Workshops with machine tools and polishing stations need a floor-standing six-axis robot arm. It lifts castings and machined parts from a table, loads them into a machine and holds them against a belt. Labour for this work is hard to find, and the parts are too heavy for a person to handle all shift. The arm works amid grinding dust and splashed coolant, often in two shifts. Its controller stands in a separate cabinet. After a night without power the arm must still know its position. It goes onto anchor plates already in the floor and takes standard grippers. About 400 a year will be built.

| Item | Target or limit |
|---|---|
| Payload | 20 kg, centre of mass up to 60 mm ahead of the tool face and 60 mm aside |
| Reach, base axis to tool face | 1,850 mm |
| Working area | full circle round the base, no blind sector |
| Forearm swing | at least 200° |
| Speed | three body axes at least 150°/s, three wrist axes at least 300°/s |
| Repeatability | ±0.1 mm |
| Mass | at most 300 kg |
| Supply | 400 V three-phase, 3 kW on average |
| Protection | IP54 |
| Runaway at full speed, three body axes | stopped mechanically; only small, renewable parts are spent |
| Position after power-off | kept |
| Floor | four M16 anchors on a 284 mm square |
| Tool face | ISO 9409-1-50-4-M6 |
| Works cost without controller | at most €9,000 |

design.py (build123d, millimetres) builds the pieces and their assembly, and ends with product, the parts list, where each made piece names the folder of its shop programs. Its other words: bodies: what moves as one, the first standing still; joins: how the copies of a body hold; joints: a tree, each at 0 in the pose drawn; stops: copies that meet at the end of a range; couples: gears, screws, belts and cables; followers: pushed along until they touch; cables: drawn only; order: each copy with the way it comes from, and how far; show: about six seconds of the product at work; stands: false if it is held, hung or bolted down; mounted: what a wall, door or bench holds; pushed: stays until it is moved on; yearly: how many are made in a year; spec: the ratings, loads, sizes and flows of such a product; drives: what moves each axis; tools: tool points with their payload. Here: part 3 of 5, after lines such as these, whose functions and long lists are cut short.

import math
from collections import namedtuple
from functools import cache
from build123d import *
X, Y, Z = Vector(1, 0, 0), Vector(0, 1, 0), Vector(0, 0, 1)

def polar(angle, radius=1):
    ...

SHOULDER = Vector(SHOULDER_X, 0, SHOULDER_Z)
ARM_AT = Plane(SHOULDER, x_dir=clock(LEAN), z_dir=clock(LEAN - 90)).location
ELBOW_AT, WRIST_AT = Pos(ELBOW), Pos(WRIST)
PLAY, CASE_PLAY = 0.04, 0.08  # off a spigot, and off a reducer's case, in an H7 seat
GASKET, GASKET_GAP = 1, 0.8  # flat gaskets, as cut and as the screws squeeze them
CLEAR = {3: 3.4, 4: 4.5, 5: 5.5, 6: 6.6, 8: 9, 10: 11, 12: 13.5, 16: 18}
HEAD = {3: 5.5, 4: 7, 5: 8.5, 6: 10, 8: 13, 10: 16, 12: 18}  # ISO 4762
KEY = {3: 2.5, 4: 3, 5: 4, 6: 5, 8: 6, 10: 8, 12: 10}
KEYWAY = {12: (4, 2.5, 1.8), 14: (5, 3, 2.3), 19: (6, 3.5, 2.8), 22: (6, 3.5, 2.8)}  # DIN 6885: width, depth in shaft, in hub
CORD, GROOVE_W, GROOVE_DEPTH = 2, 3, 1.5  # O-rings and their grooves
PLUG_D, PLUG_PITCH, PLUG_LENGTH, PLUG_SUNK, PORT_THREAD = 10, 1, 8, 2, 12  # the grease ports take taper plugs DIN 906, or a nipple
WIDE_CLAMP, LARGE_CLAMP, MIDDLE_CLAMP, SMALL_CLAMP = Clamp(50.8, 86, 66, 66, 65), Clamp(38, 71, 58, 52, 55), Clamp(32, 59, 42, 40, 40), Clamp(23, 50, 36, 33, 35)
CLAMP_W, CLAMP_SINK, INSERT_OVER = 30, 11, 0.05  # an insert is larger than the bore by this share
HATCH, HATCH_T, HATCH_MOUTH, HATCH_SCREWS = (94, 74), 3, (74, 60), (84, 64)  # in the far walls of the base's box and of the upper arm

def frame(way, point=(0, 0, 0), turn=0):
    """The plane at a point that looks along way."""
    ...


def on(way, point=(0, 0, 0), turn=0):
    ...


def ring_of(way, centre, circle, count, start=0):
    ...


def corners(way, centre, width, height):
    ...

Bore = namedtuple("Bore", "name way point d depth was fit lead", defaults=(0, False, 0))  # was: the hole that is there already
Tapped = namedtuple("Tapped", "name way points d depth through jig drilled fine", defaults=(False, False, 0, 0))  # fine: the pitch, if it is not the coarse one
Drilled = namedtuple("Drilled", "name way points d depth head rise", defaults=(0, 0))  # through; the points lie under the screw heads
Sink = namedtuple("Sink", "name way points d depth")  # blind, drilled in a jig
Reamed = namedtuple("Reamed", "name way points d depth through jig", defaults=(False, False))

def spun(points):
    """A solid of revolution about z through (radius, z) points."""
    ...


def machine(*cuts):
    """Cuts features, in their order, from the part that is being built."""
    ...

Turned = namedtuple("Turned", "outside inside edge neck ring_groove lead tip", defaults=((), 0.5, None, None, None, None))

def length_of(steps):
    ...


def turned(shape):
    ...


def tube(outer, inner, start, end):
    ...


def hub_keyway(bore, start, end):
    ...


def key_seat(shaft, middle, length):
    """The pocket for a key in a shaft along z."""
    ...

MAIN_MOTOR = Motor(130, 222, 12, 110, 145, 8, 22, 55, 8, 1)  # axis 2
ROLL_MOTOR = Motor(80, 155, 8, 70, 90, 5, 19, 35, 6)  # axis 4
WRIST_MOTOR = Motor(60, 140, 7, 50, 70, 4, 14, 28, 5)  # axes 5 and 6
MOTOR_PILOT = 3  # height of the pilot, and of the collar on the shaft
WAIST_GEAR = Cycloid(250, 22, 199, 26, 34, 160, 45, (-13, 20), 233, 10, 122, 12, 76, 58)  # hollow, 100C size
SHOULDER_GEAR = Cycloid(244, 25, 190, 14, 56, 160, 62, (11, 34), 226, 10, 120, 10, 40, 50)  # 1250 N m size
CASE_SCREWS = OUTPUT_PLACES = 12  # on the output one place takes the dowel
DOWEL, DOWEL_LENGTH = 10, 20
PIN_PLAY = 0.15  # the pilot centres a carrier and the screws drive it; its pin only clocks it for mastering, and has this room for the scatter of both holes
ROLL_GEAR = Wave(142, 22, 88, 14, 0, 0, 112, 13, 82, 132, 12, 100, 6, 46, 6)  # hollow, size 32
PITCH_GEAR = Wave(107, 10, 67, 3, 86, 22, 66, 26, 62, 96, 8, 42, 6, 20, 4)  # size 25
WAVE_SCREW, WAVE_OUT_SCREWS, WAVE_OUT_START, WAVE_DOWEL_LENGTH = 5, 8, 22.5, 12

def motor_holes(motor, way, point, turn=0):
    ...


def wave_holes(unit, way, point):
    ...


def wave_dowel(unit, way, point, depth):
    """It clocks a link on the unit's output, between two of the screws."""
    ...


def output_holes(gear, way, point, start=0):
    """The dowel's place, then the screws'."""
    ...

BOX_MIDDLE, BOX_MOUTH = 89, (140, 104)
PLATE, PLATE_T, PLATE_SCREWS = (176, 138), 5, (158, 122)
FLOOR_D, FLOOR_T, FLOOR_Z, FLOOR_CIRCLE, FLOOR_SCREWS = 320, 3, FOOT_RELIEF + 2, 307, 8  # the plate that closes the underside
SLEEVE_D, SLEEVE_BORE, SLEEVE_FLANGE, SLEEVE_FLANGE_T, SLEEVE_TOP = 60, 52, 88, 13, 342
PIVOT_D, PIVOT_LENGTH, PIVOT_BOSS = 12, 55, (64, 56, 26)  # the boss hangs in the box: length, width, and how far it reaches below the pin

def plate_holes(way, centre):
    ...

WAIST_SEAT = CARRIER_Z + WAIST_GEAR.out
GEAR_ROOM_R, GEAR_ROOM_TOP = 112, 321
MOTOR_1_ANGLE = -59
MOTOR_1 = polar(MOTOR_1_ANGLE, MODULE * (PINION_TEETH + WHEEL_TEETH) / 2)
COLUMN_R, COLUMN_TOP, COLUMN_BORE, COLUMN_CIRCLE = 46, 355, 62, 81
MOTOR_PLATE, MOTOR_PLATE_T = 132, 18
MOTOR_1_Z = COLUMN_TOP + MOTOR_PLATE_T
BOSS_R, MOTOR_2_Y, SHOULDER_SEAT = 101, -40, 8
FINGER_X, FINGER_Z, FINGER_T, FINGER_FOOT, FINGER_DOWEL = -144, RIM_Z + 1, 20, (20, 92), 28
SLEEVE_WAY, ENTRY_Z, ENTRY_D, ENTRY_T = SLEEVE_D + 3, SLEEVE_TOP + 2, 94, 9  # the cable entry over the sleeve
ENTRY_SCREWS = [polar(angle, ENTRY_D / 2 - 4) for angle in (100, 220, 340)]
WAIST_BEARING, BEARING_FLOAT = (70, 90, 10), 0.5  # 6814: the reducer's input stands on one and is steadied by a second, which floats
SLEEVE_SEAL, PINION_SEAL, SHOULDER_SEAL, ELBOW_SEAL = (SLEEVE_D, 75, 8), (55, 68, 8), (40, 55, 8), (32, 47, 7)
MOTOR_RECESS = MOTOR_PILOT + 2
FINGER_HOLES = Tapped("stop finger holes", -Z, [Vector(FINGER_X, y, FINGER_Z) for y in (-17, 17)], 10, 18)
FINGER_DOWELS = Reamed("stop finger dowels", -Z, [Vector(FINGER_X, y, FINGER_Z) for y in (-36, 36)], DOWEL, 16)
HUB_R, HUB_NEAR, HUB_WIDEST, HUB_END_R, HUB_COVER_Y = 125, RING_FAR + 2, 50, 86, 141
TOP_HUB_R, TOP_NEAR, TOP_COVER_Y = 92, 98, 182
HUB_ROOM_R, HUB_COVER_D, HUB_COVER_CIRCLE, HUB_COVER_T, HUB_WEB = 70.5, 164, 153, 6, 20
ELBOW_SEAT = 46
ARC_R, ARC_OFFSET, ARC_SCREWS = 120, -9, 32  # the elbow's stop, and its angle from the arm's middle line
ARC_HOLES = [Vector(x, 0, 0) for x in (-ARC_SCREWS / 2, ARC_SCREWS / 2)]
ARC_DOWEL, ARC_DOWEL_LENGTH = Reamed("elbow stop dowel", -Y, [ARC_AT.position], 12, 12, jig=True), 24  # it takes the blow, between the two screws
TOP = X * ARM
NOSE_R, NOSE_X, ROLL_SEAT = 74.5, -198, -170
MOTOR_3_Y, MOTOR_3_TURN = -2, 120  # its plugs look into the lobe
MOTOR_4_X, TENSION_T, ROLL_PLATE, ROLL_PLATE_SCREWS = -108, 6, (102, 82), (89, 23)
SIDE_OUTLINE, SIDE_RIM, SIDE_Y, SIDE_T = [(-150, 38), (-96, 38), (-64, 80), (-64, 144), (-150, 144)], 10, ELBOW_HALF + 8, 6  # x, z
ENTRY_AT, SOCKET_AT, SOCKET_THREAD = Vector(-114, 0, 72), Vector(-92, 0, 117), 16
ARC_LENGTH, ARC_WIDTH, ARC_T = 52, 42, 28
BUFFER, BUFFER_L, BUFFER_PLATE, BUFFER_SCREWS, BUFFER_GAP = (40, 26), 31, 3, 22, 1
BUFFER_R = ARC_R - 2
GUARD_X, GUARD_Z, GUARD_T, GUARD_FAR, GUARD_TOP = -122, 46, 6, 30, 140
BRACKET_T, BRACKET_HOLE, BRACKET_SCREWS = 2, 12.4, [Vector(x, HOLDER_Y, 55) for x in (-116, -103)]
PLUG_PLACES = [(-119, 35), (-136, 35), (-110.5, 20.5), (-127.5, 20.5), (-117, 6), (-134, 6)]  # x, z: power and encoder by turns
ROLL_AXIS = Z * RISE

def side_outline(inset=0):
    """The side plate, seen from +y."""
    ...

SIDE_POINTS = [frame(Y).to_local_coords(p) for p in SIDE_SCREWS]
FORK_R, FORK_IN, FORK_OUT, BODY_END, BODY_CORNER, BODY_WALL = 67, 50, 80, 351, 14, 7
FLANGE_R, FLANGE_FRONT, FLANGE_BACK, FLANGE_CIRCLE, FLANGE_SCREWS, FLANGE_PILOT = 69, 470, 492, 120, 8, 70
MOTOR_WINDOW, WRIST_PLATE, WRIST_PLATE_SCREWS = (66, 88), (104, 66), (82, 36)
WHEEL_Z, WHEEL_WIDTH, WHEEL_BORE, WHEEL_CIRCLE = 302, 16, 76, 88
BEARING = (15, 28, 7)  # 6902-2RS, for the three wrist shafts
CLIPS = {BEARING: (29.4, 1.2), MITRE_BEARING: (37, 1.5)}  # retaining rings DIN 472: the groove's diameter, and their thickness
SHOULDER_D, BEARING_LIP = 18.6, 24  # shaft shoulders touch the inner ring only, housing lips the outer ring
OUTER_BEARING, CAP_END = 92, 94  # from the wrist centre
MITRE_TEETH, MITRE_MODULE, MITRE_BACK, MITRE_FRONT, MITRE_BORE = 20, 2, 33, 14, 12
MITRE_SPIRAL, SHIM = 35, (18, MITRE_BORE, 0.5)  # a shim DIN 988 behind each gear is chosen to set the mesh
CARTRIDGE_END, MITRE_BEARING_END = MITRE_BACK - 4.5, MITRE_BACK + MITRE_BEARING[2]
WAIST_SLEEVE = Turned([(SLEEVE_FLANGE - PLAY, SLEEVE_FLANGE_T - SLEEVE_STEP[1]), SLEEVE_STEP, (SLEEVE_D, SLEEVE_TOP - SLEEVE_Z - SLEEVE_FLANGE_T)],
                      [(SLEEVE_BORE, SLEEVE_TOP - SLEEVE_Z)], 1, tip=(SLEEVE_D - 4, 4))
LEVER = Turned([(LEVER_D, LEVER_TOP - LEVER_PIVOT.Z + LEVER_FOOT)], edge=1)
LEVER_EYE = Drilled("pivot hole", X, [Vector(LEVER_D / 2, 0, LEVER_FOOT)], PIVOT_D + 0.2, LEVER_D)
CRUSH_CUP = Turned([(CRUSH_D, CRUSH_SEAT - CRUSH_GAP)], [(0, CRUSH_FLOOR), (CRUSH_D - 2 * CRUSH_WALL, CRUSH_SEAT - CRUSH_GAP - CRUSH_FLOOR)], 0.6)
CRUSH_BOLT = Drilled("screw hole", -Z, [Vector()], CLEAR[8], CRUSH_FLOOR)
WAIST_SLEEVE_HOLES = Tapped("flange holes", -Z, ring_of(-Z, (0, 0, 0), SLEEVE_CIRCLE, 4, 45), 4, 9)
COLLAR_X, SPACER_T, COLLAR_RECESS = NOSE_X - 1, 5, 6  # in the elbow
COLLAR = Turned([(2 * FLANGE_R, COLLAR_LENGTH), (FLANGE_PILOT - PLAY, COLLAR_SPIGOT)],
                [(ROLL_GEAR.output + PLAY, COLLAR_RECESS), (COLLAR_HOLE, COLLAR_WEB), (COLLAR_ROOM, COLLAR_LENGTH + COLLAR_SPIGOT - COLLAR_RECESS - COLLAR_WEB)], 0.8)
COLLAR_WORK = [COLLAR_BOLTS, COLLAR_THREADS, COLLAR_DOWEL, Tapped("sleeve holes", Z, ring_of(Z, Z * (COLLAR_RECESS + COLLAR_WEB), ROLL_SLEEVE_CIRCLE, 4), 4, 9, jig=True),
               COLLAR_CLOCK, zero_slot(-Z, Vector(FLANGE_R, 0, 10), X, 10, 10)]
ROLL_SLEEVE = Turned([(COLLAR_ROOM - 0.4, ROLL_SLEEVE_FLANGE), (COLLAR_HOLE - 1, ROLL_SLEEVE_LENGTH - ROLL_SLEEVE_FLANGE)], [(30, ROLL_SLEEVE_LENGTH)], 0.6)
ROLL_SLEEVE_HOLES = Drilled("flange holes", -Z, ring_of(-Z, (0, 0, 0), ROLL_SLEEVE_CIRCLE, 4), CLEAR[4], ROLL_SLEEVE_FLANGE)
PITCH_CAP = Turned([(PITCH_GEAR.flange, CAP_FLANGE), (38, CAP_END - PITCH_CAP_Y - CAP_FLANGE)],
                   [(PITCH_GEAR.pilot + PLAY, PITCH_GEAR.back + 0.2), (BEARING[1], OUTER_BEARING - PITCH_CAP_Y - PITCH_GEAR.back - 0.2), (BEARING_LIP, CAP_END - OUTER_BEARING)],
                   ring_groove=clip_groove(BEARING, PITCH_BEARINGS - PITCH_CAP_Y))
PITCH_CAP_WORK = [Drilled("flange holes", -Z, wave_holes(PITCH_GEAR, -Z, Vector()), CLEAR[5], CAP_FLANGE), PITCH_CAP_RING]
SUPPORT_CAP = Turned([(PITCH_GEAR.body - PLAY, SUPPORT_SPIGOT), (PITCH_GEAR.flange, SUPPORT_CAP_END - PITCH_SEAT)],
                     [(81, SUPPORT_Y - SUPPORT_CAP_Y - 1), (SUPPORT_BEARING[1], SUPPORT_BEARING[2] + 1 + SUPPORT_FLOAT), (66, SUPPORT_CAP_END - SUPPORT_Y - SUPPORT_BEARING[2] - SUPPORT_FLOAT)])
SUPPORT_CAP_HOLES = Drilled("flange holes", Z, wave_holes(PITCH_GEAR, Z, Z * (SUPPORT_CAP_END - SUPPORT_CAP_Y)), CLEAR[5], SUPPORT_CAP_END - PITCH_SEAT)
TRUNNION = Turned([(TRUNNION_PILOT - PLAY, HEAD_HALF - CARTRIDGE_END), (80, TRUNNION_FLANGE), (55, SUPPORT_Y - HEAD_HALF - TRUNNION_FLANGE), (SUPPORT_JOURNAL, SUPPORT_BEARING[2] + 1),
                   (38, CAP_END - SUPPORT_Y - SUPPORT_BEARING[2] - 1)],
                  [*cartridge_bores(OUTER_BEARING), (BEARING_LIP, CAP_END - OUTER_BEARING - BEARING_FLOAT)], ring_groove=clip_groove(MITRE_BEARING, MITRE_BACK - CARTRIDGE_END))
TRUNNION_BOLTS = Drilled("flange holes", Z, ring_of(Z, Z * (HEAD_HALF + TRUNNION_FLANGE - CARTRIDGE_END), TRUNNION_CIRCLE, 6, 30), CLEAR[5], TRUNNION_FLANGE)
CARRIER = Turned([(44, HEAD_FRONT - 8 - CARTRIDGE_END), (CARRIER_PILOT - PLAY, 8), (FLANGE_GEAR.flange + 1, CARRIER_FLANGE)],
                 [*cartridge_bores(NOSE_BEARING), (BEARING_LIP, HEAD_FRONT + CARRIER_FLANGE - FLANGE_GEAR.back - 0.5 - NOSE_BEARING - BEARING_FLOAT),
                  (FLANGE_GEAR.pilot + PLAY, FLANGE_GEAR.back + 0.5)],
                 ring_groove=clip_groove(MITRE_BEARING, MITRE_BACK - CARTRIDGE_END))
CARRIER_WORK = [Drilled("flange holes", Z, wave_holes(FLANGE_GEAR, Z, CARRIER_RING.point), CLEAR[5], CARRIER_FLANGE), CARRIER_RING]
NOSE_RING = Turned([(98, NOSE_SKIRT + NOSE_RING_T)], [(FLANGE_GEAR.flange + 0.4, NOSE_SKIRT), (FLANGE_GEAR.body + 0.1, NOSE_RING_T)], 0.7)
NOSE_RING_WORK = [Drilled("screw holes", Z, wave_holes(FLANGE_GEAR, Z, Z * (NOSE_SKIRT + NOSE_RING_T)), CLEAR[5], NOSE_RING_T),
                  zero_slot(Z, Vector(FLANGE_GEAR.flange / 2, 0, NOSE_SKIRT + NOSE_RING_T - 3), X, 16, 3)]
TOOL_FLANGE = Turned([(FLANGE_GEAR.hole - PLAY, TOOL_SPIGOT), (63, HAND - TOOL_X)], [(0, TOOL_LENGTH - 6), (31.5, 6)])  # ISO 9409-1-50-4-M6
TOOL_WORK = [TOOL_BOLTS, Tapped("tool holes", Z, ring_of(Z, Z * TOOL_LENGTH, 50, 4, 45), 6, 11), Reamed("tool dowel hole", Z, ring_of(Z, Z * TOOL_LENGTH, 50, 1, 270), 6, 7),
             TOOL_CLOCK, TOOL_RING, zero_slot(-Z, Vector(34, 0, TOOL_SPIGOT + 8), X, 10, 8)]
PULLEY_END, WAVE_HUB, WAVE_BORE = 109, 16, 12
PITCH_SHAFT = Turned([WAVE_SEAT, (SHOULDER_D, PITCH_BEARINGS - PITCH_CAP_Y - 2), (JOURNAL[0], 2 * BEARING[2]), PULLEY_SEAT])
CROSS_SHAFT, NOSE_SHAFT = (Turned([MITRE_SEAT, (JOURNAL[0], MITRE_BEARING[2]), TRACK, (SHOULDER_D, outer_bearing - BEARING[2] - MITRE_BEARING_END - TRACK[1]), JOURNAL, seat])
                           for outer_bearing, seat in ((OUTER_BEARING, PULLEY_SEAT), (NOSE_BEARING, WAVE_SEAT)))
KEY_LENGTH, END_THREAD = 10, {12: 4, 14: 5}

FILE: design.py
def shaft_work(shaft):
    """A keyway and a tapped hole at each end."""
    work, total = [], length_of(shaft.outside)
    for (d, length), end, way in ((shaft.outside[0], 0, -Z), (shaft.outside[-1], total, Z)):
        work += [key_seat(round(d), end - way.Z * length / 2, KEY_LENGTH), Tapped("end hole", way, [Z * end], END_THREAD[round(d)], 10, jig=True)]
    return work


def lathe_piece(shape, *work):
    with BuildPart() as piece:
        add(turned(shape))
        machine(*work)
    return piece.part


def make_waist_sleeve():
    return lathe_piece(WAIST_SLEEVE, WAIST_SLEEVE_HOLES)


def make_stop_lever():
    return lathe_piece(LEVER, LEVER_EYE)


def make_crush_cup():
    return lathe_piece(CRUSH_CUP, CRUSH_BOLT)


def make_collar():
    return lathe_piece(COLLAR, *COLLAR_WORK)


def make_roll_sleeve():
    return lathe_piece(ROLL_SLEEVE, ROLL_SLEEVE_HOLES)


def make_bearing_cap():
    return lathe_piece(PITCH_CAP, *PITCH_CAP_WORK)


def make_support_cap():
    return lathe_piece(SUPPORT_CAP, SUPPORT_CAP_HOLES)


def make_trunnion():
    return lathe_piece(TRUNNION, TRUNNION_BOLTS)


def make_bearing_carrier():
    return lathe_piece(CARRIER, *CARRIER_WORK)


def make_nose_ring():
    return lathe_piece(NOSE_RING, *NOSE_RING_WORK)


def make_tool_flange():
    return lathe_piece(TOOL_FLANGE, *TOOL_WORK)


def make_pitch_shaft():
    return lathe_piece(PITCH_SHAFT, *shaft_work(PITCH_SHAFT))


def make_cross_shaft():
    return lathe_piece(CROSS_SHAFT, *shaft_work(CROSS_SHAFT))


def make_nose_shaft():
    return lathe_piece(NOSE_SHAFT, *shaft_work(NOSE_SHAFT))


# ---------------------------------------------------------------- HTD 5M belt drives
BELT_PITCH, BELT_WIDTH, BELT_BACK, PITCH_LINE = 5, 9, 1.7, 0.57
TOOTH_DEPTH, TOOTH_ROOT_R, TOOTH_TIP_R, TOOTH_FLANK = 2.2, 1.56, 0.5, 6  # the groove of ISO 13050 H5M
TEETH_LENGTH, RIM_T = 11, 2
WRIST_TEETH, ROLL_MOTOR_TEETH, ROLL_TEETH = 24, 30, 40
ROLL_BELT_END = -144  # where the teeth of axis 4's pulleys end, in the elbow
ROLL_INPUT, ROLL_INPUT_BORE, ROLL_INPUT_CIRCLE = 56, 36, 46


def tips(teeth):
    return round(teeth * BELT_PITCH / math.pi - 2 * PITCH_LINE, 2)


def pulley_blank(teeth, hub, length, bore):
    return Turned([(hub, length - TEETH_LENGTH - RIM_T), (round(tips(teeth)) + 7, RIM_T), (tips(teeth), TEETH_LENGTH)], [(bore, length)], 0.4)


def rim_washer(teeth, screw):
    """The end washer that is a wrist pulley's second rim. Axis 4's pulleys have one rim each, on opposite sides."""
    return round(tips(teeth)) + 7, CLEAR[screw]


WRIST_MOTOR_PULLEY = pulley_blank(WRIST_TEETH, 22, PULLEY_END - FORK_OUT - MOTOR_PILOT, WRIST_MOTOR.shaft)
WRIST_SHAFT_PULLEY = pulley_blank(WRIST_TEETH, SHOULDER_D - 0.4, PULLEY_END - OUTER_BEARING, WRIST_MOTOR.shaft)
ROLL_MOTOR_PULLEY = pulley_blank(ROLL_MOTOR_TEETH, 30, MOTOR_4_X - MOTOR_PILOT - ROLL_BELT_END, ROLL_MOTOR.shaft)
ROLL_PULLEY = Turned([(round(tips(ROLL_TEETH)) + 6, 4), (tips(ROLL_TEETH), TEETH_LENGTH)], [(ROLL_INPUT + PLAY, 2), (ROLL_INPUT_BORE, TEETH_LENGTH + 2)], 0.4)
ROLL_PULLEY_HOLES = Drilled("hub screws", Z, ring_of(Z, Z * (TEETH_LENGTH + 4), ROLL_INPUT_CIRCLE, 6), CLEAR[3], TEETH_LENGTH + 2)


def toothed(teeth):
    """A pulley's section, with a groove on +x."""
    radius = tips(teeth) / 2
    with BuildSketch(mode=Mode.PRIVATE) as groove:
        with BuildLine():
            middle = X * (radius - TOOTH_DEPTH + TOOTH_ROOT_R)
            feet = [middle + polar(side * (90 + TOOTH_FLANK), TOOTH_ROOT_R) for side in (1, -1)]
            ThreePointArc(feet[0], middle - X * TOOTH_ROOT_R, feet[1])
            Polyline(feet[0], feet[0] + polar(TOOTH_FLANK, 2), feet[1] + polar(-TOOTH_FLANK, 2), feet[1])
        make_face()
    with BuildSketch() as section:
        Circle(radius)
        with PolarLocations(0, teeth):
            add(groove.sketch, mode=Mode.SUBTRACT)
        fillet([v for v in section.vertices() if Vector(v).length > radius - 0.01], TOOTH_TIP_R)
    return section.sketch


def pulley(blank, teeth, *work):
    length, bore = length_of(blank.outside), blank.inside[-1][0]
    with BuildPart() as wheel:
        add(turned(blank))
        with BuildSketch(Plane.XY.offset(length)):
            Circle(tips(teeth) / 2 + 1)
            add(toothed(teeth), mode=Mode.SUBTRACT)
        extrude(amount=-TEETH_LENGTH, mode=Mode.SUBTRACT)
        if bore in KEYWAY:
            add(hub_keyway(bore, 0, length), mode=Mode.SUBTRACT)
        machine(*work)
    return wheel.part


def make_wrist_motor_pulley():
    return pulley(WRIST_MOTOR_PULLEY, WRIST_TEETH)


def make_wrist_shaft_pulley():
    return pulley(WRIST_SHAFT_PULLEY, WRIST_TEETH)


def make_roll_motor_pulley():
    return pulley(ROLL_MOTOR_PULLEY, ROLL_MOTOR_TEETH)


def make_roll_pulley():
    return pulley(ROLL_PULLEY, ROLL_TEETH, ROLL_PULLEY_HOLES)


# ---------------------------------------------------------------- Flat pieces
# Two housings of size 10B, 57 wide over their levers
CONNECTOR, CONNECTOR_HOLES, CONNECTOR_MOUTH, CONNECTORS_Y, LEVERS_W = (43, 93), (32, 83), (35, 62), (-20, 50), 57
BOARD, BOARD_HOLES, BOARD_T, BOARD_STANDOFF, STANDOFF_D = (68, 48), (60, 40), 1.6, 9, 4.2  # it stands on the battery cover
BOARD_PLUG, CELL_PEG = Vector(18, -17), Vector(23.2, -6)

# Split flange fittings for the conduits: the flange's side and thickness, the screws' square, the hole in the plate
FITTING, FITTING_T, FITTING_SCREWS, FITTING_HOLE = 48, 6, 38, 38
PLATE_THREADS = Tapped("connector holes", Z, [p for y in CONNECTORS_Y for p in corners(Z, (y, 0, PLATE_T), *CONNECTOR_HOLES)], 4, PLATE_T, True, True)
STANDOFF_HOLES = Reamed("standoff holes", Z, corners(Z, Z * HATCH_T, *BOARD_HOLES), STANDOFF_D, HATCH_T, True)
SIDE_ENTRY, SIDE_SOCKET = (frame(Y).to_local_coords(p) for p in (ENTRY_AT, SOCKET_AT))
SWIVEL_THREADS, ENTRY_THREADS = (Tapped("fitting holes", Z, corners(Z, at + Z * thick, FITTING_SCREWS, FITTING_SCREWS), 4, thick, True, True)
                                 for at, thick in ((Vector(), HUB_COVER_T), (SIDE_ENTRY, SIDE_T)))
SIDE_BOLTS = Drilled("screw holes", Z, [p + Z * SIDE_T for p in SIDE_POINTS], CLEAR[4], SIDE_T)
HUB_COVER_BOLTS = Drilled("screw holes", Z, ring_of(Z, Z * HUB_COVER_T, HUB_COVER_CIRCLE, 4, 45), CLEAR[5], HUB_COVER_T)
SOCKET_HOLE = Tapped("socket thread", Z, [SIDE_SOCKET + Z * SIDE_T], SOCKET_THREAD, SIDE_T, True, True, fine=1.5)


def flat(outline, thickness, *work):
    with BuildPart() as plate:
        extrude(outline, amount=thickness)
        machine(*work)
    return plate.part


def connector_plate_outline():
    with BuildSketch() as outline:
        RectangleRounded(*PLATE, 6)
        with Locations(*plate_holes(Z, (0, 0, 0))):
            Circle(CLEAR[5] / 2, mode=Mode.SUBTRACT)
        with Locations(*[(y, 0) for y in CONNECTORS_Y]):
            RectangleRounded(*CONNECTOR_MOUTH, 2, mode=Mode.SUBTRACT)
    return outline.sketch


def make_connector_plate():
    return flat(connector_plate_outline(), PLATE_T, PLATE_THREADS)


def hatch_outline(mouth=None):
    with BuildSketch() as outline:
        RectangleRounded(*HATCH, 5)
        with GridLocations(*HATCH_SCREWS, 2, 2):
            Circle(CLEAR[4] / 2, mode=Mode.SUBTRACT)
        if mouth:
            RectangleRounded(*mouth, 5, mode=Mode.SUBTRACT)
    return outline.sketch


def make_battery_cover():
    return flat(hatch_outline(), HATCH_T, STANDOFF_HOLES)


def make_arm_hatch():
    return flat(hatch_outline(), HATCH_T)


def make_hatch_gasket():
    return flat(hatch_outline(HATCH_MOUTH), GASKET)


def side_plate_outline():
    with BuildSketch() as outline:
        add(side_outline())
        with Locations(SIDE_ENTRY):
            Circle(FITTING_HOLE / 2, mode=Mode.SUBTRACT)
    return outline.sketch


def make_side_plate():
    return flat(side_plate_outline(), SIDE_T, SIDE_BOLTS, ENTRY_THREADS, SOCKET_HOLE)


def make_box_gasket():
    with BuildSketch() as outline:
        RectangleRounded(*PLATE, 6)
        RectangleRounded(*BOX_MOUTH, 10, mode=Mode.SUBTRACT)
        with Locations(*plate_holes(Z, (0, 0, 0))):
            Circle(CLEAR[5] / 2, mode=Mode.SUBTRACT)
    return flat(outline.sketch, GASKET)


def disc_outline(outer, inner, *rings):
    with BuildSketch() as outline:
        Circle(outer / 2)
        if inner:
            Circle(inner / 2, mode=Mode.SUBTRACT)
        for d, circle, count, start in rings:
            with PolarLocations(circle / 2, count, start):
                Circle(d / 2, mode=Mode.SUBTRACT)
    return outline.sketch


def make_floor_plate():
    return flat(disc_outline(FLOOR_D, 0, (CLEAR[5], FLOOR_CIRCLE, FLOOR_SCREWS, 22.5)), FLOOR_T)


def make_hub_gasket():
    return flat(disc_outline(HUB_COVER_D, 2 * HUB_ROOM_R, (CLEAR[5], HUB_COVER_CIRCLE, 4, 45)), GASKET)


def hub_cover_outline():
    return disc_outline(HUB_COVER_D, FITTING_HOLE)


def make_hub_cover():
    return flat(hub_cover_outline(), HUB_COVER_T, HUB_COVER_BOLTS, SWIVEL_THREADS)


def make_collar_spacer():
    return flat(disc_outline(2 * FLANGE_R - 1, FLANGE_PILOT + 0.6, (CLEAR[8], FLANGE_CIRCLE, FLANGE_SCREWS, 0), (6.6, 86, 1, 270)), SPACER_T)


def make_wrist_pulley_rim():
    return flat(disc_outline(*rim_washer(WRIST_TEETH, WRIST_MOTOR.end_screw)), RIM_T)


def tension_outline(size, screws, motor, along):
    """A motor's plate; its slots run along the belt."""
    with BuildSketch() as outline:
        RectangleRounded(*size, 18 if along else 6)
        Circle(motor.pilot / 2 + 0.2, mode=Mode.SUBTRACT)
        with GridLocations(*screws, 2, 2):
            SlotCenterToCenter(6, CLEAR[5], rotation=along, mode=Mode.SUBTRACT)
    return outline.sketch


def tension_threads(motor):
    return Tapped("motor holes", Z, motor_holes(motor, Z, Z * TENSION_T), motor.screw, TENSION_T, True, True)


def roll_plate_outline():
    return tension_outline(ROLL_PLATE, ROLL_PLATE_SCREWS, ROLL_MOTOR, 90)


def wrist_plate_outline():
    return tension_outline(WRIST_PLATE, WRIST_PLATE_SCREWS, WRIST_MOTOR, 0)


def make_roll_tension_plate():
    return flat(roll_plate_outline(), TENSION_T, tension_threads(ROLL_MOTOR))


def make_wrist_tension_plate():
    return flat(wrist_plate_outline(), TENSION_T, tension_threads(WRIST_MOTOR))


def plug_bracket_outline():
    """Seen from -y. It hangs from its tongue into the elbow's chin, under the belt's guard"""
    with BuildSketch() as outline:
        Polygon((-145, 3), (-139, -3), (-108, -3), (-103, 14), (-99, 30), (-98, 60), (GUARD_X + 1, 60), (GUARD_X + 1, GUARD_Z - 2), (-145, GUARD_Z - 2), align=None)
        fillet(outline.vertices(), 3)
        with Locations(*PLUG_PLACES):
            Circle(BRACKET_HOLE / 2, mode=Mode.SUBTRACT)
        with Locations(*[(p.X, p.Z) for p in BRACKET_SCREWS]):
            Circle(CLEAR[4] / 2, mode=Mode.SUBTRACT)
    return outline.sketch


def make_plug_bracket():
    return flat(plug_bracket_outline(), BRACKET_T)


def make_battery_board():
    with BuildSketch() as outline:
        Rectangle(*BOARD)
        with GridLocations(*BOARD_HOLES, 2, 2):
            Circle(1.6, mode=Mode.SUBTRACT)
        with Locations(CELL_PEG, -CELL_PEG):
            Circle(1.3, mode=Mode.SUBTRACT)
    return flat(outline.sketch, BOARD_T)


# ---------------------------------------------------------------- Milled pieces: outlines, each from its foot z up to its top z
PLATE_SPIGOT = 4
PLATE_TOP = PLATE_SPIGOT + MOTOR_PLATE_T
PLATE_BOLTS = Drilled("column screws", Z, ring_of(Z, Z * (PLATE_TOP - MOTOR_RECESS - 6), COLUMN_CIRCLE, 6), CLEAR[5], MOTOR_PLATE_T - MOTOR_RECESS - 6, 9, 6)
MOTOR_PLATE_WORK = [
    Bore("motor pilot", Z, Z * PLATE_TOP, MAIN_MOTOR.pilot, MOTOR_RECESS, 0, True, 0.5),
    Bore("seal seat", Z, Z * (PLATE_TOP - MOTOR_RECESS), PINION_SEAL[1], PINION_SEAL[2] + 1, 0, True, 0.5),
    Bore("pinion way", Z, Z * (PLATE_TOP - MOTOR_RECESS - PINION_SEAL[2] - 1), PINION_SEAL[0] + 2, PLATE_TOP - MOTOR_RECESS - PINION_SEAL[2] - 0.5),
    PLATE_BOLTS,
    Tapped("motor holes", Z, motor_holes(MAIN_MOTOR, Z, Z * PLATE_TOP), 8, MOTOR_PLATE_T, True),
]
# The finger, its screws and its dowels bear the 24 kN with which the stop lever bends
FINGER_REACH, FINGER_W = 61, (34, 18)  # from its screws; at its root and at its tip
FINGER_BOLTS = Drilled("screw holes", Z, [Vector(0, p.Y, FINGER_T) for p in FINGER_HOLES.points], CLEAR[10], FINGER_T)
# The dowels are shear pins, tight in the turret. The finger's holes have room for the jig's scatter and the quench, and are blind, so that the dowels are captive
FINGER_PLAY = 0.2
FINGER_PINS = Sink("dowel holes", -Z, [Y * p.Y for p in FINGER_DOWELS.points], DOWEL + FINGER_PLAY, FINGER_DOWEL - FINGER_DOWELS.depth + 0.5)
ARC_BOLTS = Drilled("screw holes", Z, [p + Z * (ARC_T - 9) for p in ARC_HOLES], CLEAR[8], ARC_T - 9, 14, 9)
ARC_PIN = Reamed("dowel hole", -Z, [Vector()], ARC_DOWEL.d, ARC_DOWEL_LENGTH - ARC_DOWEL.depth + 0.5, jig=True)  # blind, so that the dowel is captive
BUFFERS_AT = [on(way, way * ARC_LENGTH / 2 + Vector(0, BUFFER_R - ARC_R, ARC_T - BUFFER[1] / 2)) for way in (X, -X)]
ARC_THREADS = [Tapped("buffer holes", at.z_axis.direction, [at.position + Y * side * BUFFER_SCREWS / 2 for side in (1, -1)], 4, 9, jig=True) for at in BUFFERS_AT]


def motor_plate_layers():
    with BuildSketch() as plate:
        RectangleRounded(MOTOR_PLATE, MOTOR_PLATE, 5)
    with BuildSketch() as spigot:
        Circle((COLUMN_BORE - PLAY) / 2)
    return [(plate.sketch, PLATE_SPIGOT, PLATE_TOP), (spigot.sketch, 0, PLATE_SPIGOT)]


def finger_outline():
    with BuildSketch() as outline:
        root, tip = (width / 2 for width in FINGER_W)
        RectangleRounded(*FINGER_FOOT, 6.5)
        Polygon((0, root), (-FINGER_FOOT[0] / 2, root), (-FINGER_REACH, tip), (-FINGER_REACH, -tip), (-FINGER_FOOT[0] / 2, -root), (0, -root), align=None)
        fillet([v for v in outline.vertices() if abs(v.Y) < root + 0.01 and v.X < 0], 6.5)
    return outline.sketch


def arc_layers():
    with BuildSketch() as outline:
        with Locations((0, -ARC_R)):
            Circle(ARC_R + ARC_WIDTH / 2)
            Circle(ARC_R - ARC_WIDTH / 2, mode=Mode.SUBTRACT)
        Rectangle(ARC_LENGTH, 2 * ARC_WIDTH, mode=Mode.INTERSECT)
        fillet(outline.vertices(), 1)
    return [(outline.sketch, 0, ARC_T)]


def milled(layers, *work):
    with BuildPart() as piece:
        for outline, foot, top in layers:
            with BuildSketch(Plane.XY.offset(foot)):
                add(outline)
            extrude(amount=top - foot)
        machine(*work)
    return piece.part


def make_motor_plate():
    return milled(motor_plate_layers(), *MOTOR_PLATE_WORK)


def make_stop_finger():
    return flat(finger_outline(), FINGER_T, FINGER_BOLTS, FINGER_PINS)


def make_elbow_stop():
    return milled(arc_layers(), ARC_BOLTS, ARC_PIN, *ARC_THREADS)


# ---------------------------------------------------------------- Bought parts
@cache
def make_screw(d, length, button=False):
    """ISO 4762, or ISO 7380."""
    tip = min(0.12 * d, 0.6)
    with BuildPart() as screw:
        r, high = (0.95 * d, 0.55 * d) if button else (HEAD[d] / 2, d)
        crown = [(r, 0.15 * high), (0.8 * r, 0.65 * high), (0.45 * r, high)] if button else [(r, 0.9 * high), (0.9 * r, high)]
        add(spun([(0, -length), (d / 2 - tip, -length), (d / 2, tip - length), (d / 2, 0), (r, 0), *crown, (0, high)]))
        with BuildSketch(Plane.XY.offset(high)):
            RegularPolygon(KEY[max(size for size in KEY if size <= d - button)] / 2, 6, major_radius=False)
        extrude(amount=-0.55 * high, mode=Mode.SUBTRACT)
    return screw.part


@cache
def make_grease_plug():
    # The thread's taper of 1 in 16 is left out
    r = PLUG_D / 2
    return socketed(spun([(0, -PLUG_LENGTH), (r - 0.6, -PLUG_LENGTH), (r, 0.6 - PLUG_LENGTH), (r, 0), (0, 0)]), 0, 5)


@cache
def make_dowel(d, length):
    return spun([(0, 0), (0.4 * d, 0), (d / 2, 0.1 * d), (d / 2, length - 0.1 * d), (0.4 * d, length), (0, length)])


@cache
def make_stepped_pin(d, length):
    """Its lower half is the shank, which is pressed in. Its head is thinner, and tapers at its tip."""
    r, head = d / 2, (d - PIN_PLAY) / 2
    return spun([(0, 0), (r - 1, 0), (r, 1), (r, length / 2), (head, length / 2), (head, length - 2), (head - 1, length), (0, length)])


@cache
def make_ring(outer, inner, thickness):
    """Washers and ring terminals."""
    return tube(outer, inner, 0, thickness)


STANDOFF_THREAD = Tapped("", -Z, [Vector()], 3, 7)


def make_standoff():
    """Closed at its outer end, where its collar and head clinch the sheet."""
    return lathe_piece(Turned([(STANDOFF_D - 0.05, BOARD_STANDOFF), (STANDOFF_D + 0.08, HATCH_T), (4.8, 0.3)], edge=0), STANDOFF_THREAD)


@cache
def make_retaining_ring(size):
    d, thick = CLIPS[size]
    with BuildPart() as ring:
        with BuildSketch():
            Circle(d / 2)
            Circle(0.425 * d, mode=Mode.SUBTRACT)
            Rectangle(d, 7, align=(Align.MIN, Align.CENTER), mode=Mode.SUBTRACT)
        extrude(amount=thick)
    return ring.part


@cache
def make_o_ring(groove, cord=CORD):
    with BuildPart() as ring:
        Torus(groove / 2, cord / 2)
    return ring.part


@cache
def make_lip_seal(shaft, outer, width):
    r, big = shaft / 2, outer / 2
    return spun([(r + 2, 0), (big, 0), (big, width), (big - 1.5, width), (big - 1.5, 2), (r + 3.5, 2), (r + 2, width - 1), (r - 0.2, width - 2.5), (r + 1.5, 2)])


def make_sealing_cap():
    return turned(Turned([(PITCH_GEAR.hole, 4)], [(PITCH_GEAR.hole - 3, 2.5), (0, 1.5)], 0.4))


@cache
def make_small_bearing_ring(inner):
    bore, outer, width = BEARING
    parting = bore + 0.32 * (outer - bore)
    return turned(Turned([(parting if inner else outer, width)], [(bore if inner else parting + 0.5, width)], 0.3))


@cache
def make_bearing_ring(size, inner):
    # The balls are drawn as one ring, with the inner race
    bore, outer, width = size
    pitch, ball = (bore + outer) / 2, 0.28 * (outer - bore)
    with BuildPart() as ring:
        add(turned(Turned([(pitch - 0.6 * ball if inner else outer, width)], [(bore if inner else pitch + 0.6 * ball, width)], 0.3)))
        with Locations(Z * width / 2):
            Torus(pitch / 2, ball / 2 + (0 if inner else 0.02), mode=Mode.ADD if inner else Mode.SUBTRACT)
    return ring.part


@cache
def make_key(shaft):
    """DIN 6885 A, as it lies in a shaft along z."""
    width, deep, _ = KEYWAY[shaft]
    with BuildPart() as key:
        with BuildSketch(Plane.YZ.offset(shaft / 2 - deep)):
            SlotOverall(KEY_LENGTH - 0.1, width - 0.02, rotation=90)
        extrude(amount=width)
    return key.part


def motor_inside(motor):
    """The rotor's diameter, and where the windings and the brake end."""
    return round(0.48 * motor.frame), -round(0.6 * motor.length), -round(0.8 * motor.length)


def motor_plugs(motor):
    """Where the power lead and the encoder lead leave their plugs, and which way. Motors 4 to 6 have flying leads that are moulded in there."""
    half = motor.frame / 2
    if motor.outlet:
        return [Vector(24 * motor.outlet, half + 13, 70 - motor.length), Vector(18 * motor.outlet, half - 2, 16 - motor.length)], X * motor.outlet
    return [Vector(side * 11, 0.45 * motor.frame + 7, 38 - motor.length) for side in (1, -1)], Z


@cache
def make_motor_stator(motor):
    half, (rotor, windings, brake) = motor.frame / 2, motor_inside(motor)
    body, bell, cap = -round(0.78 * motor.length), -round(0.86 * motor.length), 0.36 * motor.frame
    notch = motor.circle / math.sqrt(8) - HEAD[motor.screw] / 2 - 1
    with BuildPart() as stator:
        with BuildSketch():
            RectangleRounded(motor.frame, motor.frame, 0.06 * motor.frame)
            with Locations(*motor_holes(motor, Z, (0, 0, 0))):
                Circle(CLEAR[motor.screw] / 2, mode=Mode.SUBTRACT)
        extrude(amount=-motor.flange)
        for start, end, inset in ((-motor.flange, body, 0.05 * motor.frame), (body, bell, 0.075 * motor.frame)):
            with BuildSketch(Plane.XY.offset(start)):
                Rectangle(motor.frame - 2 * inset, motor.frame - 2 * inset)
                with GridLocations(2 * notch + half, 2 * notch + half, 2, 2):
                    RectangleRounded(half, half, 0.06 * motor.frame, mode=Mode.SUBTRACT)
                if end == body:
                    with GridLocations(motor.frame - 2 * inset, 0.28 * motor.frame, 2, 2):
                        Rectangle(0.05 * motor.frame, 0.09 * motor.frame, mode=Mode.SUBTRACT)
            extrude(amount=end - start)
        add(spun([(0, bell), (cap + 1, bell), (cap, 3 - motor.length), (cap - 3, -motor.length), (0, -motor.length)]))
        add(spun([(0, 0), (motor.pilot / 2 - 0.02, 0), (motor.pilot / 2 - 0.02, MOTOR_PILOT - 0.3), (0, MOTOR_PILOT - 0.3)]))
        if motor.outlet:  # the screws of the end bell
            with Locations(*corners(Z, Z * (bell - 4), 72, 96)):
                add(turned(Turned([(8.5, 4)], [(4, 2.5), (0, 1.5)], 0.4)))
        outlets, way = motor_plugs(motor)
        for plug, d in zip(outlets, (28, 20)):
            if motor.outlet:
                with BuildSketch(frame(Y, (0, cap - 6, plug.Z))):
                    RectangleRounded(d + 10, d + 8, 3)
                extrude(amount=plug.Y - cap - 6)
                with BuildSketch(frame(Y, (0, plug.Y - 12, plug.Z))), GridLocations(d + 3, d + 1, 2, 2):
                    Circle(2.5)
                extrude(amount=2)
                add(on(Y, (0, cap, plug.Z)) * turned(Turned([(d, plug.Y - cap + d / 2)], edge=3)))
                add(on(way, (0, plug.Y, plug.Z)) * turned(Turned([(d - 5, abs(plug.X))], edge=2)))
            else:
                with Locations((plug.X, plug.Y - 3, plug.Z)):
                    Box(18, 18, 22, align=(Align.CENTER, Align.CENTER, Align.MAX))
        journal = motor.shaft / 2 + 3.1
        add(spun([(0, MOTOR_PILOT), (journal, MOTOR_PILOT), (journal, -motor.flange - 6), (rotor / 2 + 0.6, -motor.flange - 6), (rotor / 2 + 0.6, windings), (cap - 2, windings),
                  (cap - 2, brake), (journal, brake), (journal, bell - 1), (cap - 5, bell - 1), (cap - 5, 3 - motor.length), (0, 3 - motor.length)]), mode=Mode.SUBTRACT)
    return stator.part


@cache
def make_motor_rotor(motor):
    """With the key that comes in its shaft."""
    (rotor, windings, brake), journal, r = motor_inside(motor), motor.shaft / 2 + 3, motor.shaft / 2 - 0.01
    width, deep, _ = KEYWAY[motor.shaft]
    with BuildPart() as part:
        add(spun([(0, motor.reach), (r - 0.5, motor.reach), (r, motor.reach - 0.5), (r, MOTOR_PILOT), (journal, MOTOR_PILOT), (journal, -motor.flange - 9), (rotor / 2, -motor.flange - 9),
                  (rotor / 2, windings + 3), (journal, windings + 3), (journal, brake - 4), (4, brake - 4), (4, 8 - motor.length), (0, 8 - motor.length)]))
        with BuildSketch(Plane.YZ.offset(r - deep)), Locations((0, 0.56 * motor.reach)):
            SlotOverall(0.6 * motor.reach, width - 0.02, rotation=90)
        extrude(amount=width)
        machine(Tapped("end hole", Z, [Z * motor.reach], motor.end_screw, 2.5 * motor.end_screw))
    return part.part


@cache
def make_motor_brake(motor):
    _, windings, brake = motor_inside(motor)
    return tube(0.72 * motor.frame - 4, motor.shaft + 7, brake, windings - 4)


@cache
def make_motor_encoder(motor):
    return tube(0.72 * motor.frame - 16, 8.4, 6 - motor.length, -round(0.86 * motor.length) - 1)


def cycloid_case_holes(gear):
    points = ring_of(Z, Z * gear.thick, gear.circle, CASE_SCREWS)
    return Tapped("", Z, points, gear.screw, gear.thick, True) if gear is SHOULDER_GEAR else Drilled("", Z, points, CLEAR[gear.screw], gear.thick)


def cycloid_out_holes(gear):
    return Tapped("", Z, output_holes(gear, Z, Z * gear.out)[1], gear.out_screw, gear.out - gear.discs[1] - 2, True)


def cycloid_back(gear):
    """Where the carrier ends on the input side; the planets lie behind it."""
    return -gear.back - 2 if gear is WAIST_GEAR else 8 - gear.back


@cache
def make_cycloid_case(gear):
    with BuildPart() as case:
        add(Pos(0, 0, -gear.back) * turned(Turned([(gear.pilot - CASE_PLAY, gear.back), (gear.flange, gear.thick), (gear.pilot, gear.front - gear.thick)], [(gear.carrier + 0.2, gear.back + gear.front)], 0.6)))
        machine(cycloid_case_holes(gear))
    return case.part


def cycloid_posts(gear, start, end, more=0):
    with BuildPart() as posts:
        with BuildSketch(Plane.XY.offset(start)), PolarLocations(gear.cranks + 2, 3, 60):
            SlotOverall(0.26 * gear.carrier + more, 0.15 * gear.carrier + more, rotation=90)
        extrude(amount=end - start)
    return posts.part


@cache
def make_cycloid_carrier(gear):
    back, (start, end) = cycloid_back(gear), gear.discs
    with BuildPart() as carrier:
        add(tube(gear.carrier - PLAY, gear.hub + 2, back, start - 0.5))
        add(Pos(0, 0, end + 0.5) * turned(Turned([(gear.carrier - PLAY, gear.out - end - 0.5)], [(gear.hub + 2, gear.out - end - 0.5)], 0.8)))
        add(cycloid_posts(gear, start - 1, end + 1))
        with PolarLocations(gear.cranks, 3):
            add(tube(0.1 * gear.carrier, 0, back, start), mode=Mode.SUBTRACT)
        if gear is WAIST_GEAR:
            _, outer, width = WAIST_BEARING
            machine(Bore("", -Z, Z * back, outer, width), Bore("", -Z, Z * back, outer - 6, start - back), Bore("", Z, Z * gear.out, SLEEVE_FLANGE, 4))
        machine(cycloid_out_holes(gear), Reamed("", Z, output_holes(gear, Z, Z * gear.out)[0], DOWEL + 0.03, DOWEL_LENGTH / 2 + 1))
    return carrier.part


@cache
def make_cycloid_disc(gear):
    # Its lobes, and the pins in the case, are left out
    thick = (gear.discs[1] - gear.discs[0] - 1) / 2
    with BuildPart() as disc:
        add(tube(gear.carrier - 1, gear.hub + 4, 0, thick))
        add(cycloid_posts(gear, 0, thick, 3), mode=Mode.SUBTRACT)
        with PolarLocations(gear.cranks, 3):
            add(tube(0.18 * gear.carrier, 0, 0, thick), mode=Mode.SUBTRACT)
    return disc.part


@cache
def make_cycloid_crank(gear):
    """A crankshaft with its planet gear."""
    back, (start, end), planet = cycloid_back(gear), gear.discs, gear.cranks - gear.hub / 2 - 0.5
    return spun([(0, back - 7.5), (planet, back - 7.5), (planet, back - 0.5), (0.05 * gear.carrier, back - 0.5), (0.05 * gear.carrier, start), (0.09 * gear.carrier, start),
                 (0.09 * gear.carrier, end), (0, end)])


INPUT_NOSE = 22  # of an input gear, past the motor's shaft
WHEEL_SEAT = WAIST_SEAT - WHEEL_Z
WHEEL_THREADS = Tapped("", -Z, ring_of(-Z, Z * WHEEL_SEAT, WHEEL_CIRCLE, 6), 5, 8, True)


@cache
def make_cycloid_input(gear, motor, motor_z):
    """The input gear, bored and keyed for the motor whose flange stands at motor_z."""
    start, floor = motor_z + 7, motor_z + motor.reach
    with BuildPart() as part:
        add(Pos(0, 0, start) * turned(Turned([(gear.hub, floor + INPUT_NOSE - start)], [(motor.shaft, floor - start), (CLEAR[motor.end_screw], INPUT_NOSE)], 1)))
        add(hub_keyway(motor.shaft, start, floor), mode=Mode.SUBTRACT)
    return part.part


def make_waist_input():
    """The hollow sun gear of reducer 1, with its flange for the centre gear and a journal at each end."""
    top, journal = WAIST_SEAT - GEAR_ROOM_TOP, WAIST_BEARING[::2]
    steps = [journal, (WHEEL_BORE - 0.02, WHEEL_SEAT - top), (100, 8), (WAIST_GEAR.hub, cycloid_back(WAIST_GEAR) - WHEEL_SEAT - 8), journal]
    with BuildPart() as part:
        add(Pos(0, 0, top - journal[1]) * turned(Turned(steps, [(SLEEVE_WAY, length_of(steps))])))
        machine(WHEEL_THREADS)
    return part.part


def wave_out_holes(unit):
    return Tapped("", Z, ring_of(Z, Z * unit.out, unit.out_circle, WAVE_OUT_SCREWS, WAVE_OUT_START), unit.out_screw, 11, True)


INPUT_COVER = 6  # the hollow unit's cover, which carries its input shaft


@cache
def make_wave_case(unit):
    """Circular spline and the outer ring of the crossed roller bearing."""
    back, length = unit.thick + unit.back, unit.thick + unit.back + unit.front
    outside = [(unit.pilot - 0.02, unit.back), (unit.flange - CASE_PLAY, unit.thick)] + [(unit.body - 0.02, unit.front)] * bool(unit.front)
    with BuildPart() as case:
        add(Pos(0, 0, -back) * turned(Turned(outside, [(unit.cup + 0.2, back + unit.out - 14), (unit.output + 0.2, length - back - unit.out + 14)], 0.4)))
        if unit is ROLL_GEAR:
            add(tube(unit.cup + 1, unit.hole - 0.2, -back, INPUT_COVER - back))
        machine(Drilled("", Z, wave_holes(unit, Z, Vector()), CLEAR[WAVE_SCREW], unit.thick))
    return case.part


@cache
def make_wave_output(unit):
    """Flexspline and the inner ring."""
    back, web = unit.thick + unit.back - 1 - INPUT_COVER * (unit is ROLL_GEAR), unit.out - 13
    with BuildPart() as output:
        add(tube(unit.cup, unit.cup - 1.6, -back, web))
        add(Pos(0, 0, web) * turned(Turned([(unit.output - 0.02, 13)], [(unit.hole, 13)], 0.4)))
        machine(wave_out_holes(unit), wave_dowel(unit, Z, Z * unit.out, WAVE_DOWEL_LENGTH / 2 + 1)._replace(d=unit.dowel + 0.03))
    return output.part


@cache
def make_wave_generator(unit, start):
    back = unit.thick + unit.back - 2
    with BuildPart() as generator:
        add(tube(unit.cup - 1.8, WAVE_BORE, -back, 8 - back))
        add(tube(SHOULDER_D + 0.4, WAVE_BORE, start, start + WAVE_HUB))
        add(hub_keyway(WAVE_BORE, -50, 50), mode=Mode.SUBTRACT)
    return generator.part


ROLL_ZERO = ROLL_SEAT - ROLL_GEAR.thick
ROLL_INPUT_END = ROLL_ZERO - (ROLL_BELT_END - 2)
ROLL_INPUT_THREADS = Tapped("", -Z, ring_of(-Z, Z * ROLL_INPUT_END, ROLL_INPUT_CIRCLE, 6), 3, 8)


def make_hollow_generator():
    back = ROLL_GEAR.thick + ROLL_GEAR.back - INPUT_COVER - 0.2
    with BuildPart() as generator:
        add(tube(ROLL_INPUT, ROLL_INPUT_BORE, ROLL_INPUT_END, -back - INPUT_COVER - 0.4))
        add(tube(ROLL_GEAR.hole - 0.4, ROLL_INPUT_BORE, ROLL_INPUT_END, ROLL_GEAR.out - 3))
        add(tube(ROLL_GEAR.cup - 1.8, ROLL_INPUT_BORE, -back, 14 - back))
        machine(ROLL_INPUT_THREADS)
    return generator.part


@cache
def make_mitre_gear(hand):
    """A stock spiral mitre gear; the apex of its cone is the origin."""
    pitch, lean, back = MITRE_MODULE * MITRE_TEETH / 2, MITRE_MODULE / math.sqrt(2), MITRE_BACK - SHIM[2]
    with BuildPart() as gear:
        toe = 0.72
        add(spun([(MITRE_BORE / 2, MITRE_FRONT + 2), (toe * (pitch - 1.3 * lean), MITRE_FRONT + 2), (toe * (pitch + lean), toe * (pitch - lean)), (pitch + lean, pitch - lean),
                  (pitch - 2.5 * lean, pitch + 2.5 * lean), (12, pitch + 2.5 * lean), (12, CARTRIDGE_END), (SHOULDER_D / 2, CARTRIDGE_END), (SHOULDER_D / 2, back), (MITRE_BORE / 2, back)]))
        add(tube(SHOULDER_D, MITRE_BORE, MITRE_FRONT, MITRE_FRONT + 3))
        with BuildPart(mode=Mode.PRIVATE) as gap:
            for share in (0.65, 0.75, 0.85, 0.95, 1.05):
                turn = hand * math.degrees(math.tan(math.radians(MITRE_SPIRAL)) * math.sqrt(2) * math.log(2 * share / (1 + toe)))
                with BuildSketch(Plane(Rot(0, 0, turn) * Plane(Vector(pitch, 0, pitch) * share, x_dir=(1, 0, -1), z_dir=(1, 0, 1)).location)):
                    flank = [(-1.25, 0.5), (-0.6, 0.62), (0, 0.83), (0.6, 1.1), (1.3, 1.5)]
                    Polygon(*[(u * MITRE_MODULE * share, side * v * MITRE_MODULE * share) for side in (1, -1) for u, v in flank[::side]], align=None)
            loft()
        with PolarLocations(0, MITRE_TEETH):
            add(gap.part, mode=Mode.SUBTRACT)
        add(hub_keyway(MITRE_BORE, 0, MITRE_BACK), mode=Mode.SUBTRACT)
    return gear.part


@cache
def make_belt(near, far, centres):
    # The belt's back, without its teeth
    with BuildPart() as belt:
        with BuildSketch():
            for more, mode in ((BELT_BACK, Mode.ADD), (0.02, Mode.SUBTRACT)):
                a, b = tips(near) / 2 + more, tips(far) / 2 + more
                angle = math.degrees(math.acos((a - b) / centres))
                with BuildSketch(mode=mode):
                    with BuildLine():
                        ends = [(polar(side * angle, a), X * centres + polar(side * angle, b)) for side in (1, -1)]
                        ThreePointArc(ends[0][0], (-a, 0), ends[1][0])
                        ThreePointArc(ends[0][1], (centres + b, 0), ends[1][1])
                        for start, end in ends:
                            Line(start, end)
                    make_face()
        extrude(amount=BELT_WIDTH)
    return belt.part


def make_buffer():
    """A block of polyurethane, bonded to its steel plate."""
    with BuildPart() as block:
        with BuildSketch():
            RectangleRounded(*BUFFER, 2)
        extrude(amount=BUFFER_PLATE)
        extrude(block.faces().sort_by(Axis.Z)[-1], amount=BUFFER_L - BUFFER_PLATE, taper=2)
        machine(Drilled("", Z, [Vector(side * BUFFER_SCREWS / 2, 0, BUFFER_PLATE) for side in (1, -1)], CLEAR[4], BUFFER_PLATE, 8, BUFFER_L))
    return block.part


def make_stud_buffer(d, length, stud, stud_length):
    return spun([(0, -stud_length), (stud / 2 - 0.6, -stud_length), (stud / 2, 0.6 - stud_length), (stud / 2, 0), (d / 2, 0), (d / 2, 0.85 * length), (d / 2 - 0.15 * length, length), (0, length)])


def socketed(body, top, key):
    with BuildPart() as part:
        add(body)
        with BuildSketch(Plane.XY.offset(top)):
            RegularPolygon(key / 2, 6, major_radius=False)
        extrude(amount=-0.7 * key, mode=Mode.SUBTRACT)
    return part.part


PIVOT_THREAD = Tapped("", Z, [Z * PIVOT_LENGTH], 6, 12)


def make_lever_pivot():
    """ISO 8735: it is drawn out by the thread in its end."""
    with BuildPart() as pin:
        add(make_dowel(PIVOT_D, PIVOT_LENGTH))
        machine(PIVOT_THREAD)
    return pin.part


SOCKET_STUD = 9


def make_user_socket():
    r = SOCKET_THREAD / 2
    with BuildPart() as socket:
        add(spun([(0, -SOCKET_STUD), (r - 0.6, -SOCKET_STUD), (r, 0.6 - SOCKET_STUD), (r, 0), (r + 1.5, 0), (r + 1.5, 11), (r - 1.5, 14), (5.5, 14), (5.5, 6), (0, 6)]))
        with BuildSketch():
            RegularPolygon(r + 2, 6, major_radius=False)
        extrude(amount=5)
    return socket.part


CONNECTOR_BACK = 16


def make_connector_gasket():
    with BuildSketch() as outline:
        RectangleRounded(*CONNECTOR, 4)
        RectangleRounded(*CONNECTOR_MOUTH, 2, mode=Mode.SUBTRACT)
        with GridLocations(*CONNECTOR_HOLES, 2, 2):
            Circle(CLEAR[4] / 2, mode=Mode.SUBTRACT)
    return flat(outline.sketch, GASKET)


@cache
def make_connector():
    """Bulkhead housing with its insert and its two locking levers."""
    with BuildPart() as housing:
        with BuildSketch():
            RectangleRounded(*CONNECTOR, 4)
            with GridLocations(*CONNECTOR_HOLES, 2, 2):
                Circle(CLEAR[4] / 2, mode=Mode.SUBTRACT)
        extrude(amount=4)
        with BuildSketch():
            RectangleRounded(CONNECTOR[0], 73, 5)
        extrude(amount=27)
        with BuildSketch(Plane.XY.offset(27)):
            RectangleRounded(*CONNECTOR_MOUTH, 2)
        extrude(amount=-12, mode=Mode.SUBTRACT)
        with BuildSketch(Plane.XY.offset(24)), GridLocations(11, 10, 2, 5):
            Circle(1.25)
        extrude(amount=-10)
        with BuildSketch():
            RectangleRounded(CONNECTOR_MOUTH[0] - 1, CONNECTOR_MOUTH[1] - 4, 2)
        extrude(amount=-CONNECTOR_BACK - GASKET_GAP)
        with BuildSketch(Plane.XY.offset(15)):
            RectangleRounded(LEVERS_W, 108, 6)
            RectangleRounded(LEVERS_W - 6, 98, 3, mode=Mode.SUBTRACT)
            Rectangle(LEVERS_W, 26, mode=Mode.SUBTRACT)
        extrude(amount=11)
        with Locations(*corners(Z, Z * 20, CONNECTOR[0] + 4, 38)):
            Cylinder(3.5, 7, rotation=(0, 90, 0))
    return housing.part


@cache
def make_clamp_half(clamp):
    """It stands on z = 0, and the bundle runs along y."""
    with BuildPart() as half:
        with BuildSketch(Plane.XZ):
            Rectangle(clamp.length, clamp.height / 2, align=(Align.CENTER, Align.MIN))
            with Locations((0, clamp.height / 2)):
                Circle(clamp.bore / 2, mode=Mode.SUBTRACT)
        extrude(amount=CLAMP_W / 2, both=True)
        machine(Drilled("", -Z, [Vector(side * clamp.pitch / 2, 0, CLAMP_SINK) for side in (1, -1)], CLEAR[6], clamp.height / 2 - CLAMP_SINK, 11, CLAMP_SINK))
    return half.part


CONDUIT, CONDUIT_BEND, CONDUIT_STRAIGHT = (34.5, 29), 60, 40  # NW 29
FITTING_D, FITTING_FLOOR, FITTING_TOP, SWIVEL_PLAY = 44, 8, 24, 0.5
CATCH, CATCH_AT, CATCH_W = 0.6, 6, 2  # the rib of a fixed fitting, which snaps into a corrugation
CONDUIT_END_SHANK, LEAD_PLUG = CLAMP_W + 2, (15, 50)
CLIP_BORE, CLIP_REACH, CLIP_W, CLIP_BAND = 4, 8, 9, 1.2
CLIP_EYE = Vector(CLIP_REACH, 0, CLIP_BORE / 2 + CLIP_BAND)


def fitting(shank, length, flange=True, play=0, throat=0):
    """A conduit fitting: its shank lies behind z = 0, and its socket looks to +z."""
    with BuildPart() as body:
        add(Pos(0, 0, -length) * turned(Turned([(shank, length), (FITTING_D, FITTING_TOP)], [(throat, length + FITTING_FLOOR), (CONDUIT[0] + play, FITTING_TOP - FITTING_FLOOR)], 1)))
        if not play:
            rib, r = FITTING_FLOOR + CATCH_AT, CONDUIT[0] / 2
            add(spun([(r - CATCH, rib), (r + 1, rib), (r + 1, rib + CATCH_W), (r, rib + CATCH_W)]))
        if flange:
            with BuildSketch():
                RectangleRounded(FITTING, FITTING, 5)
                Circle(FITTING_HOLE / 2, mode=Mode.SUBTRACT)
                with GridLocations(FITTING_SCREWS, FITTING_SCREWS, 2, 2):
                    Circle(CLEAR[4] / 2, mode=Mode.SUBTRACT)
            extrude(amount=FITTING_T)
    return body.part


@cache
def make_conduit_swivel():
    """It turns round the conduit's end, and leaves the leads free."""
    return fitting(FITTING_HOLE - 0.4, HUB_COVER_T, play=SWIVEL_PLAY, throat=CONDUIT[1] + 1)


def gripping(body, at):
    """Gives an entry a hole of each lead's own size; the leads have a station in its plane."""
    stations = [(lead.d, Plane(at).to_local_coords(point)) for lead in LEADS for _, point, _ in lead.stations]
    with BuildPart() as entry:
        add(body)
        for d, point in stations:
            if abs(point.Z) < 0.01 and point.length < SLEEVE_BORE / 2:
                with Locations(point):
                    Hole(d / 2)
    return entry.part


def insert_blank(clamp):
    """It is drafted to both ends from its middle, the mould's parting."""
    r = round(clamp.bore * (1 + INSERT_OVER), 1) / 2
    return spun([(0, 0), (r - 0.2, 0), (r, CLAMP_W / 2), (r - 0.2, CLAMP_W), (0, CLAMP_W)])


# The inserts are slit with a knife from the rim to each hole, and the leads are laid in from the side. The slits are left out
def make_base_insert():
    return gripping(insert_blank(WIDE_CLAMP), BASE_INSERT_AT)


def make_arm_insert():
    return gripping(insert_blank(MIDDLE_CLAMP), ARM_INSERT_AT)


def make_wrist_insert():
    return gripping(insert_blank(SMALL_CLAMP), WRIST_INSERT_AT)


def make_waist_entry():
    return gripping(flat(disc_outline(ENTRY_D, 0), ENTRY_T, Drilled("", Z, [p + Z * ENTRY_T for p in ENTRY_SCREWS], CLEAR[4], ENTRY_T)), up(ENTRY_Z))


def make_conduit_end():
    return gripping(fitting(LARGE_CLAMP.bore, CONDUIT_END_SHANK, flange=False), CONDUIT_END_AT)

def make_conduit_entry():
    return gripping(fitting(FITTING_HOLE - 0.4, SIDE_T), CONDUIT_ENTRY_AT)


def conduit_way(fixed, swivel, sag=Vector()):
    """From a gripping fitting out along y, over, and back into a swivel. It keeps its shape as the joint turns."""
    start, end, apex = fixed.position + Y * FITTING_FLOOR, swivel.position + Y * (FITTING_FLOOR + SWIVEL_PLAY), swivel.position.Y + FITTING_TOP + CONDUIT_BEND
    with BuildLine() as way:
        FilletPolyline(start, *[start + Y * CONDUIT_STRAIGHT] * bool(sag.length), Vector(start.X, apex, start.Z) + sag, (end.X, apex, end.Z), end, radius=CONDUIT_BEND)
    return way.wire()


def make_conduit(way):
    # Its corrugations are left out, but for the one that holds it
    with BuildPart() as conduit:
        with BuildSketch(frame(Y, way @ 0)):
            Circle(CONDUIT[0] / 2)
            Circle(CONDUIT[1] / 2, mode=Mode.SUBTRACT)
        sweep(path=way)
        add(on(Y, way @ 0) * tube(CONDUIT[0] + 1, CONDUIT[0] - 4 * CATCH, CATCH_AT, CATCH_AT + CATCH_W), mode=Mode.SUBTRACT)
    return conduit.part


@cache
def make_cable_clip():
    """A P-clip; the wire runs along y."""
    with BuildPart() as clip:
        with BuildSketch(Plane.XZ):
            with Locations((-CLIP_W / 2, 0)):
                Rectangle(CLIP_REACH + CLIP_W / 2, 2 * CLIP_BAND, align=Align.MIN)
            with Locations((CLIP_EYE.X, CLIP_EYE.Z)):
                Circle(CLIP_BORE / 2 + CLIP_BAND)
                Circle(CLIP_BORE / 2, mode=Mode.SUBTRACT)
        extrude(amount=CLIP_W / 2, both=True)
        machine(Drilled("", -Z, [Vector()], CLEAR[4], 2 * CLIP_BAND))
    return clip.part


@cache
def make_lead_plug():
    """A plug and its socket, mated. It clicks into a panel, between its collar and its barb."""
    d, length = LEAD_PLUG
    r, catch = d / 2 - 1.5, 0.6 * length + BRACKET_T + 0.1
    with BuildPart() as plug:
        add(turned(Turned([(2 * r, 0.4 * length), (d, 0.2 * length), (2 * r, 0.4 * length)], edge=0.4)))
        add(spun([(0, catch), (BRACKET_HOLE / 2 + 0.5, catch), (r, catch + 3), (0, catch + 3)]))
    return plug.part


# ---------------------------------------------------------------- Where things stand
SIDES = (Y, -Y)
WAIST_AT, WHEEL_TURN = on(-Z, Z * WAIST_SEAT), Rot(0, 0, -MOTOR_1_ANGLE)
MOTOR_1_AT = on(-Z, MOTOR_1 + Z * MOTOR_1_Z)
MOTOR_PLATE_AT = Pos(MOTOR_1 + Z * (COLUMN_TOP - PLATE_SPIGOT))
WHEEL_AT = on(Z, Z * WHEEL_Z, MOTOR_1_ANGLE)
SHOULDER_AT, SHOULDER_CARRIER_AT = on(Y, SHOULDER + Y * SHOULDER_SEAT), ARM_AT * on(Y, Y * SHOULDER_SEAT)
MOTOR_2_AT = on(Y, SHOULDER + Y * MOTOR_2_Y)
ELBOW_GEAR_AT, ELBOW_CARRIER_AT = ELBOW_AT * on(Y, Y * ELBOW_SEAT), ARM_AT * on(Y, TOP + Y * ELBOW_SEAT, 180)
MOTOR_3_AT = ELBOW_AT * on(Y, Y * MOTOR_3_Y, MOTOR_3_TURN)
HUB_COVERS_AT = [ARM_AT * on(Y, centre + Y * (seat + GASKET_GAP)) for centre, seat in ((Vector(), HUB_COVER_Y), (TOP, TOP_COVER_Y))]
ROLL_AT = ELBOW_AT * on(-X, ROLL_AXIS + X * ROLL_ZERO)
ROLL_PULLEY_AT = ELBOW_AT * on(X, ROLL_AXIS + X * (ROLL_BELT_END - 4))
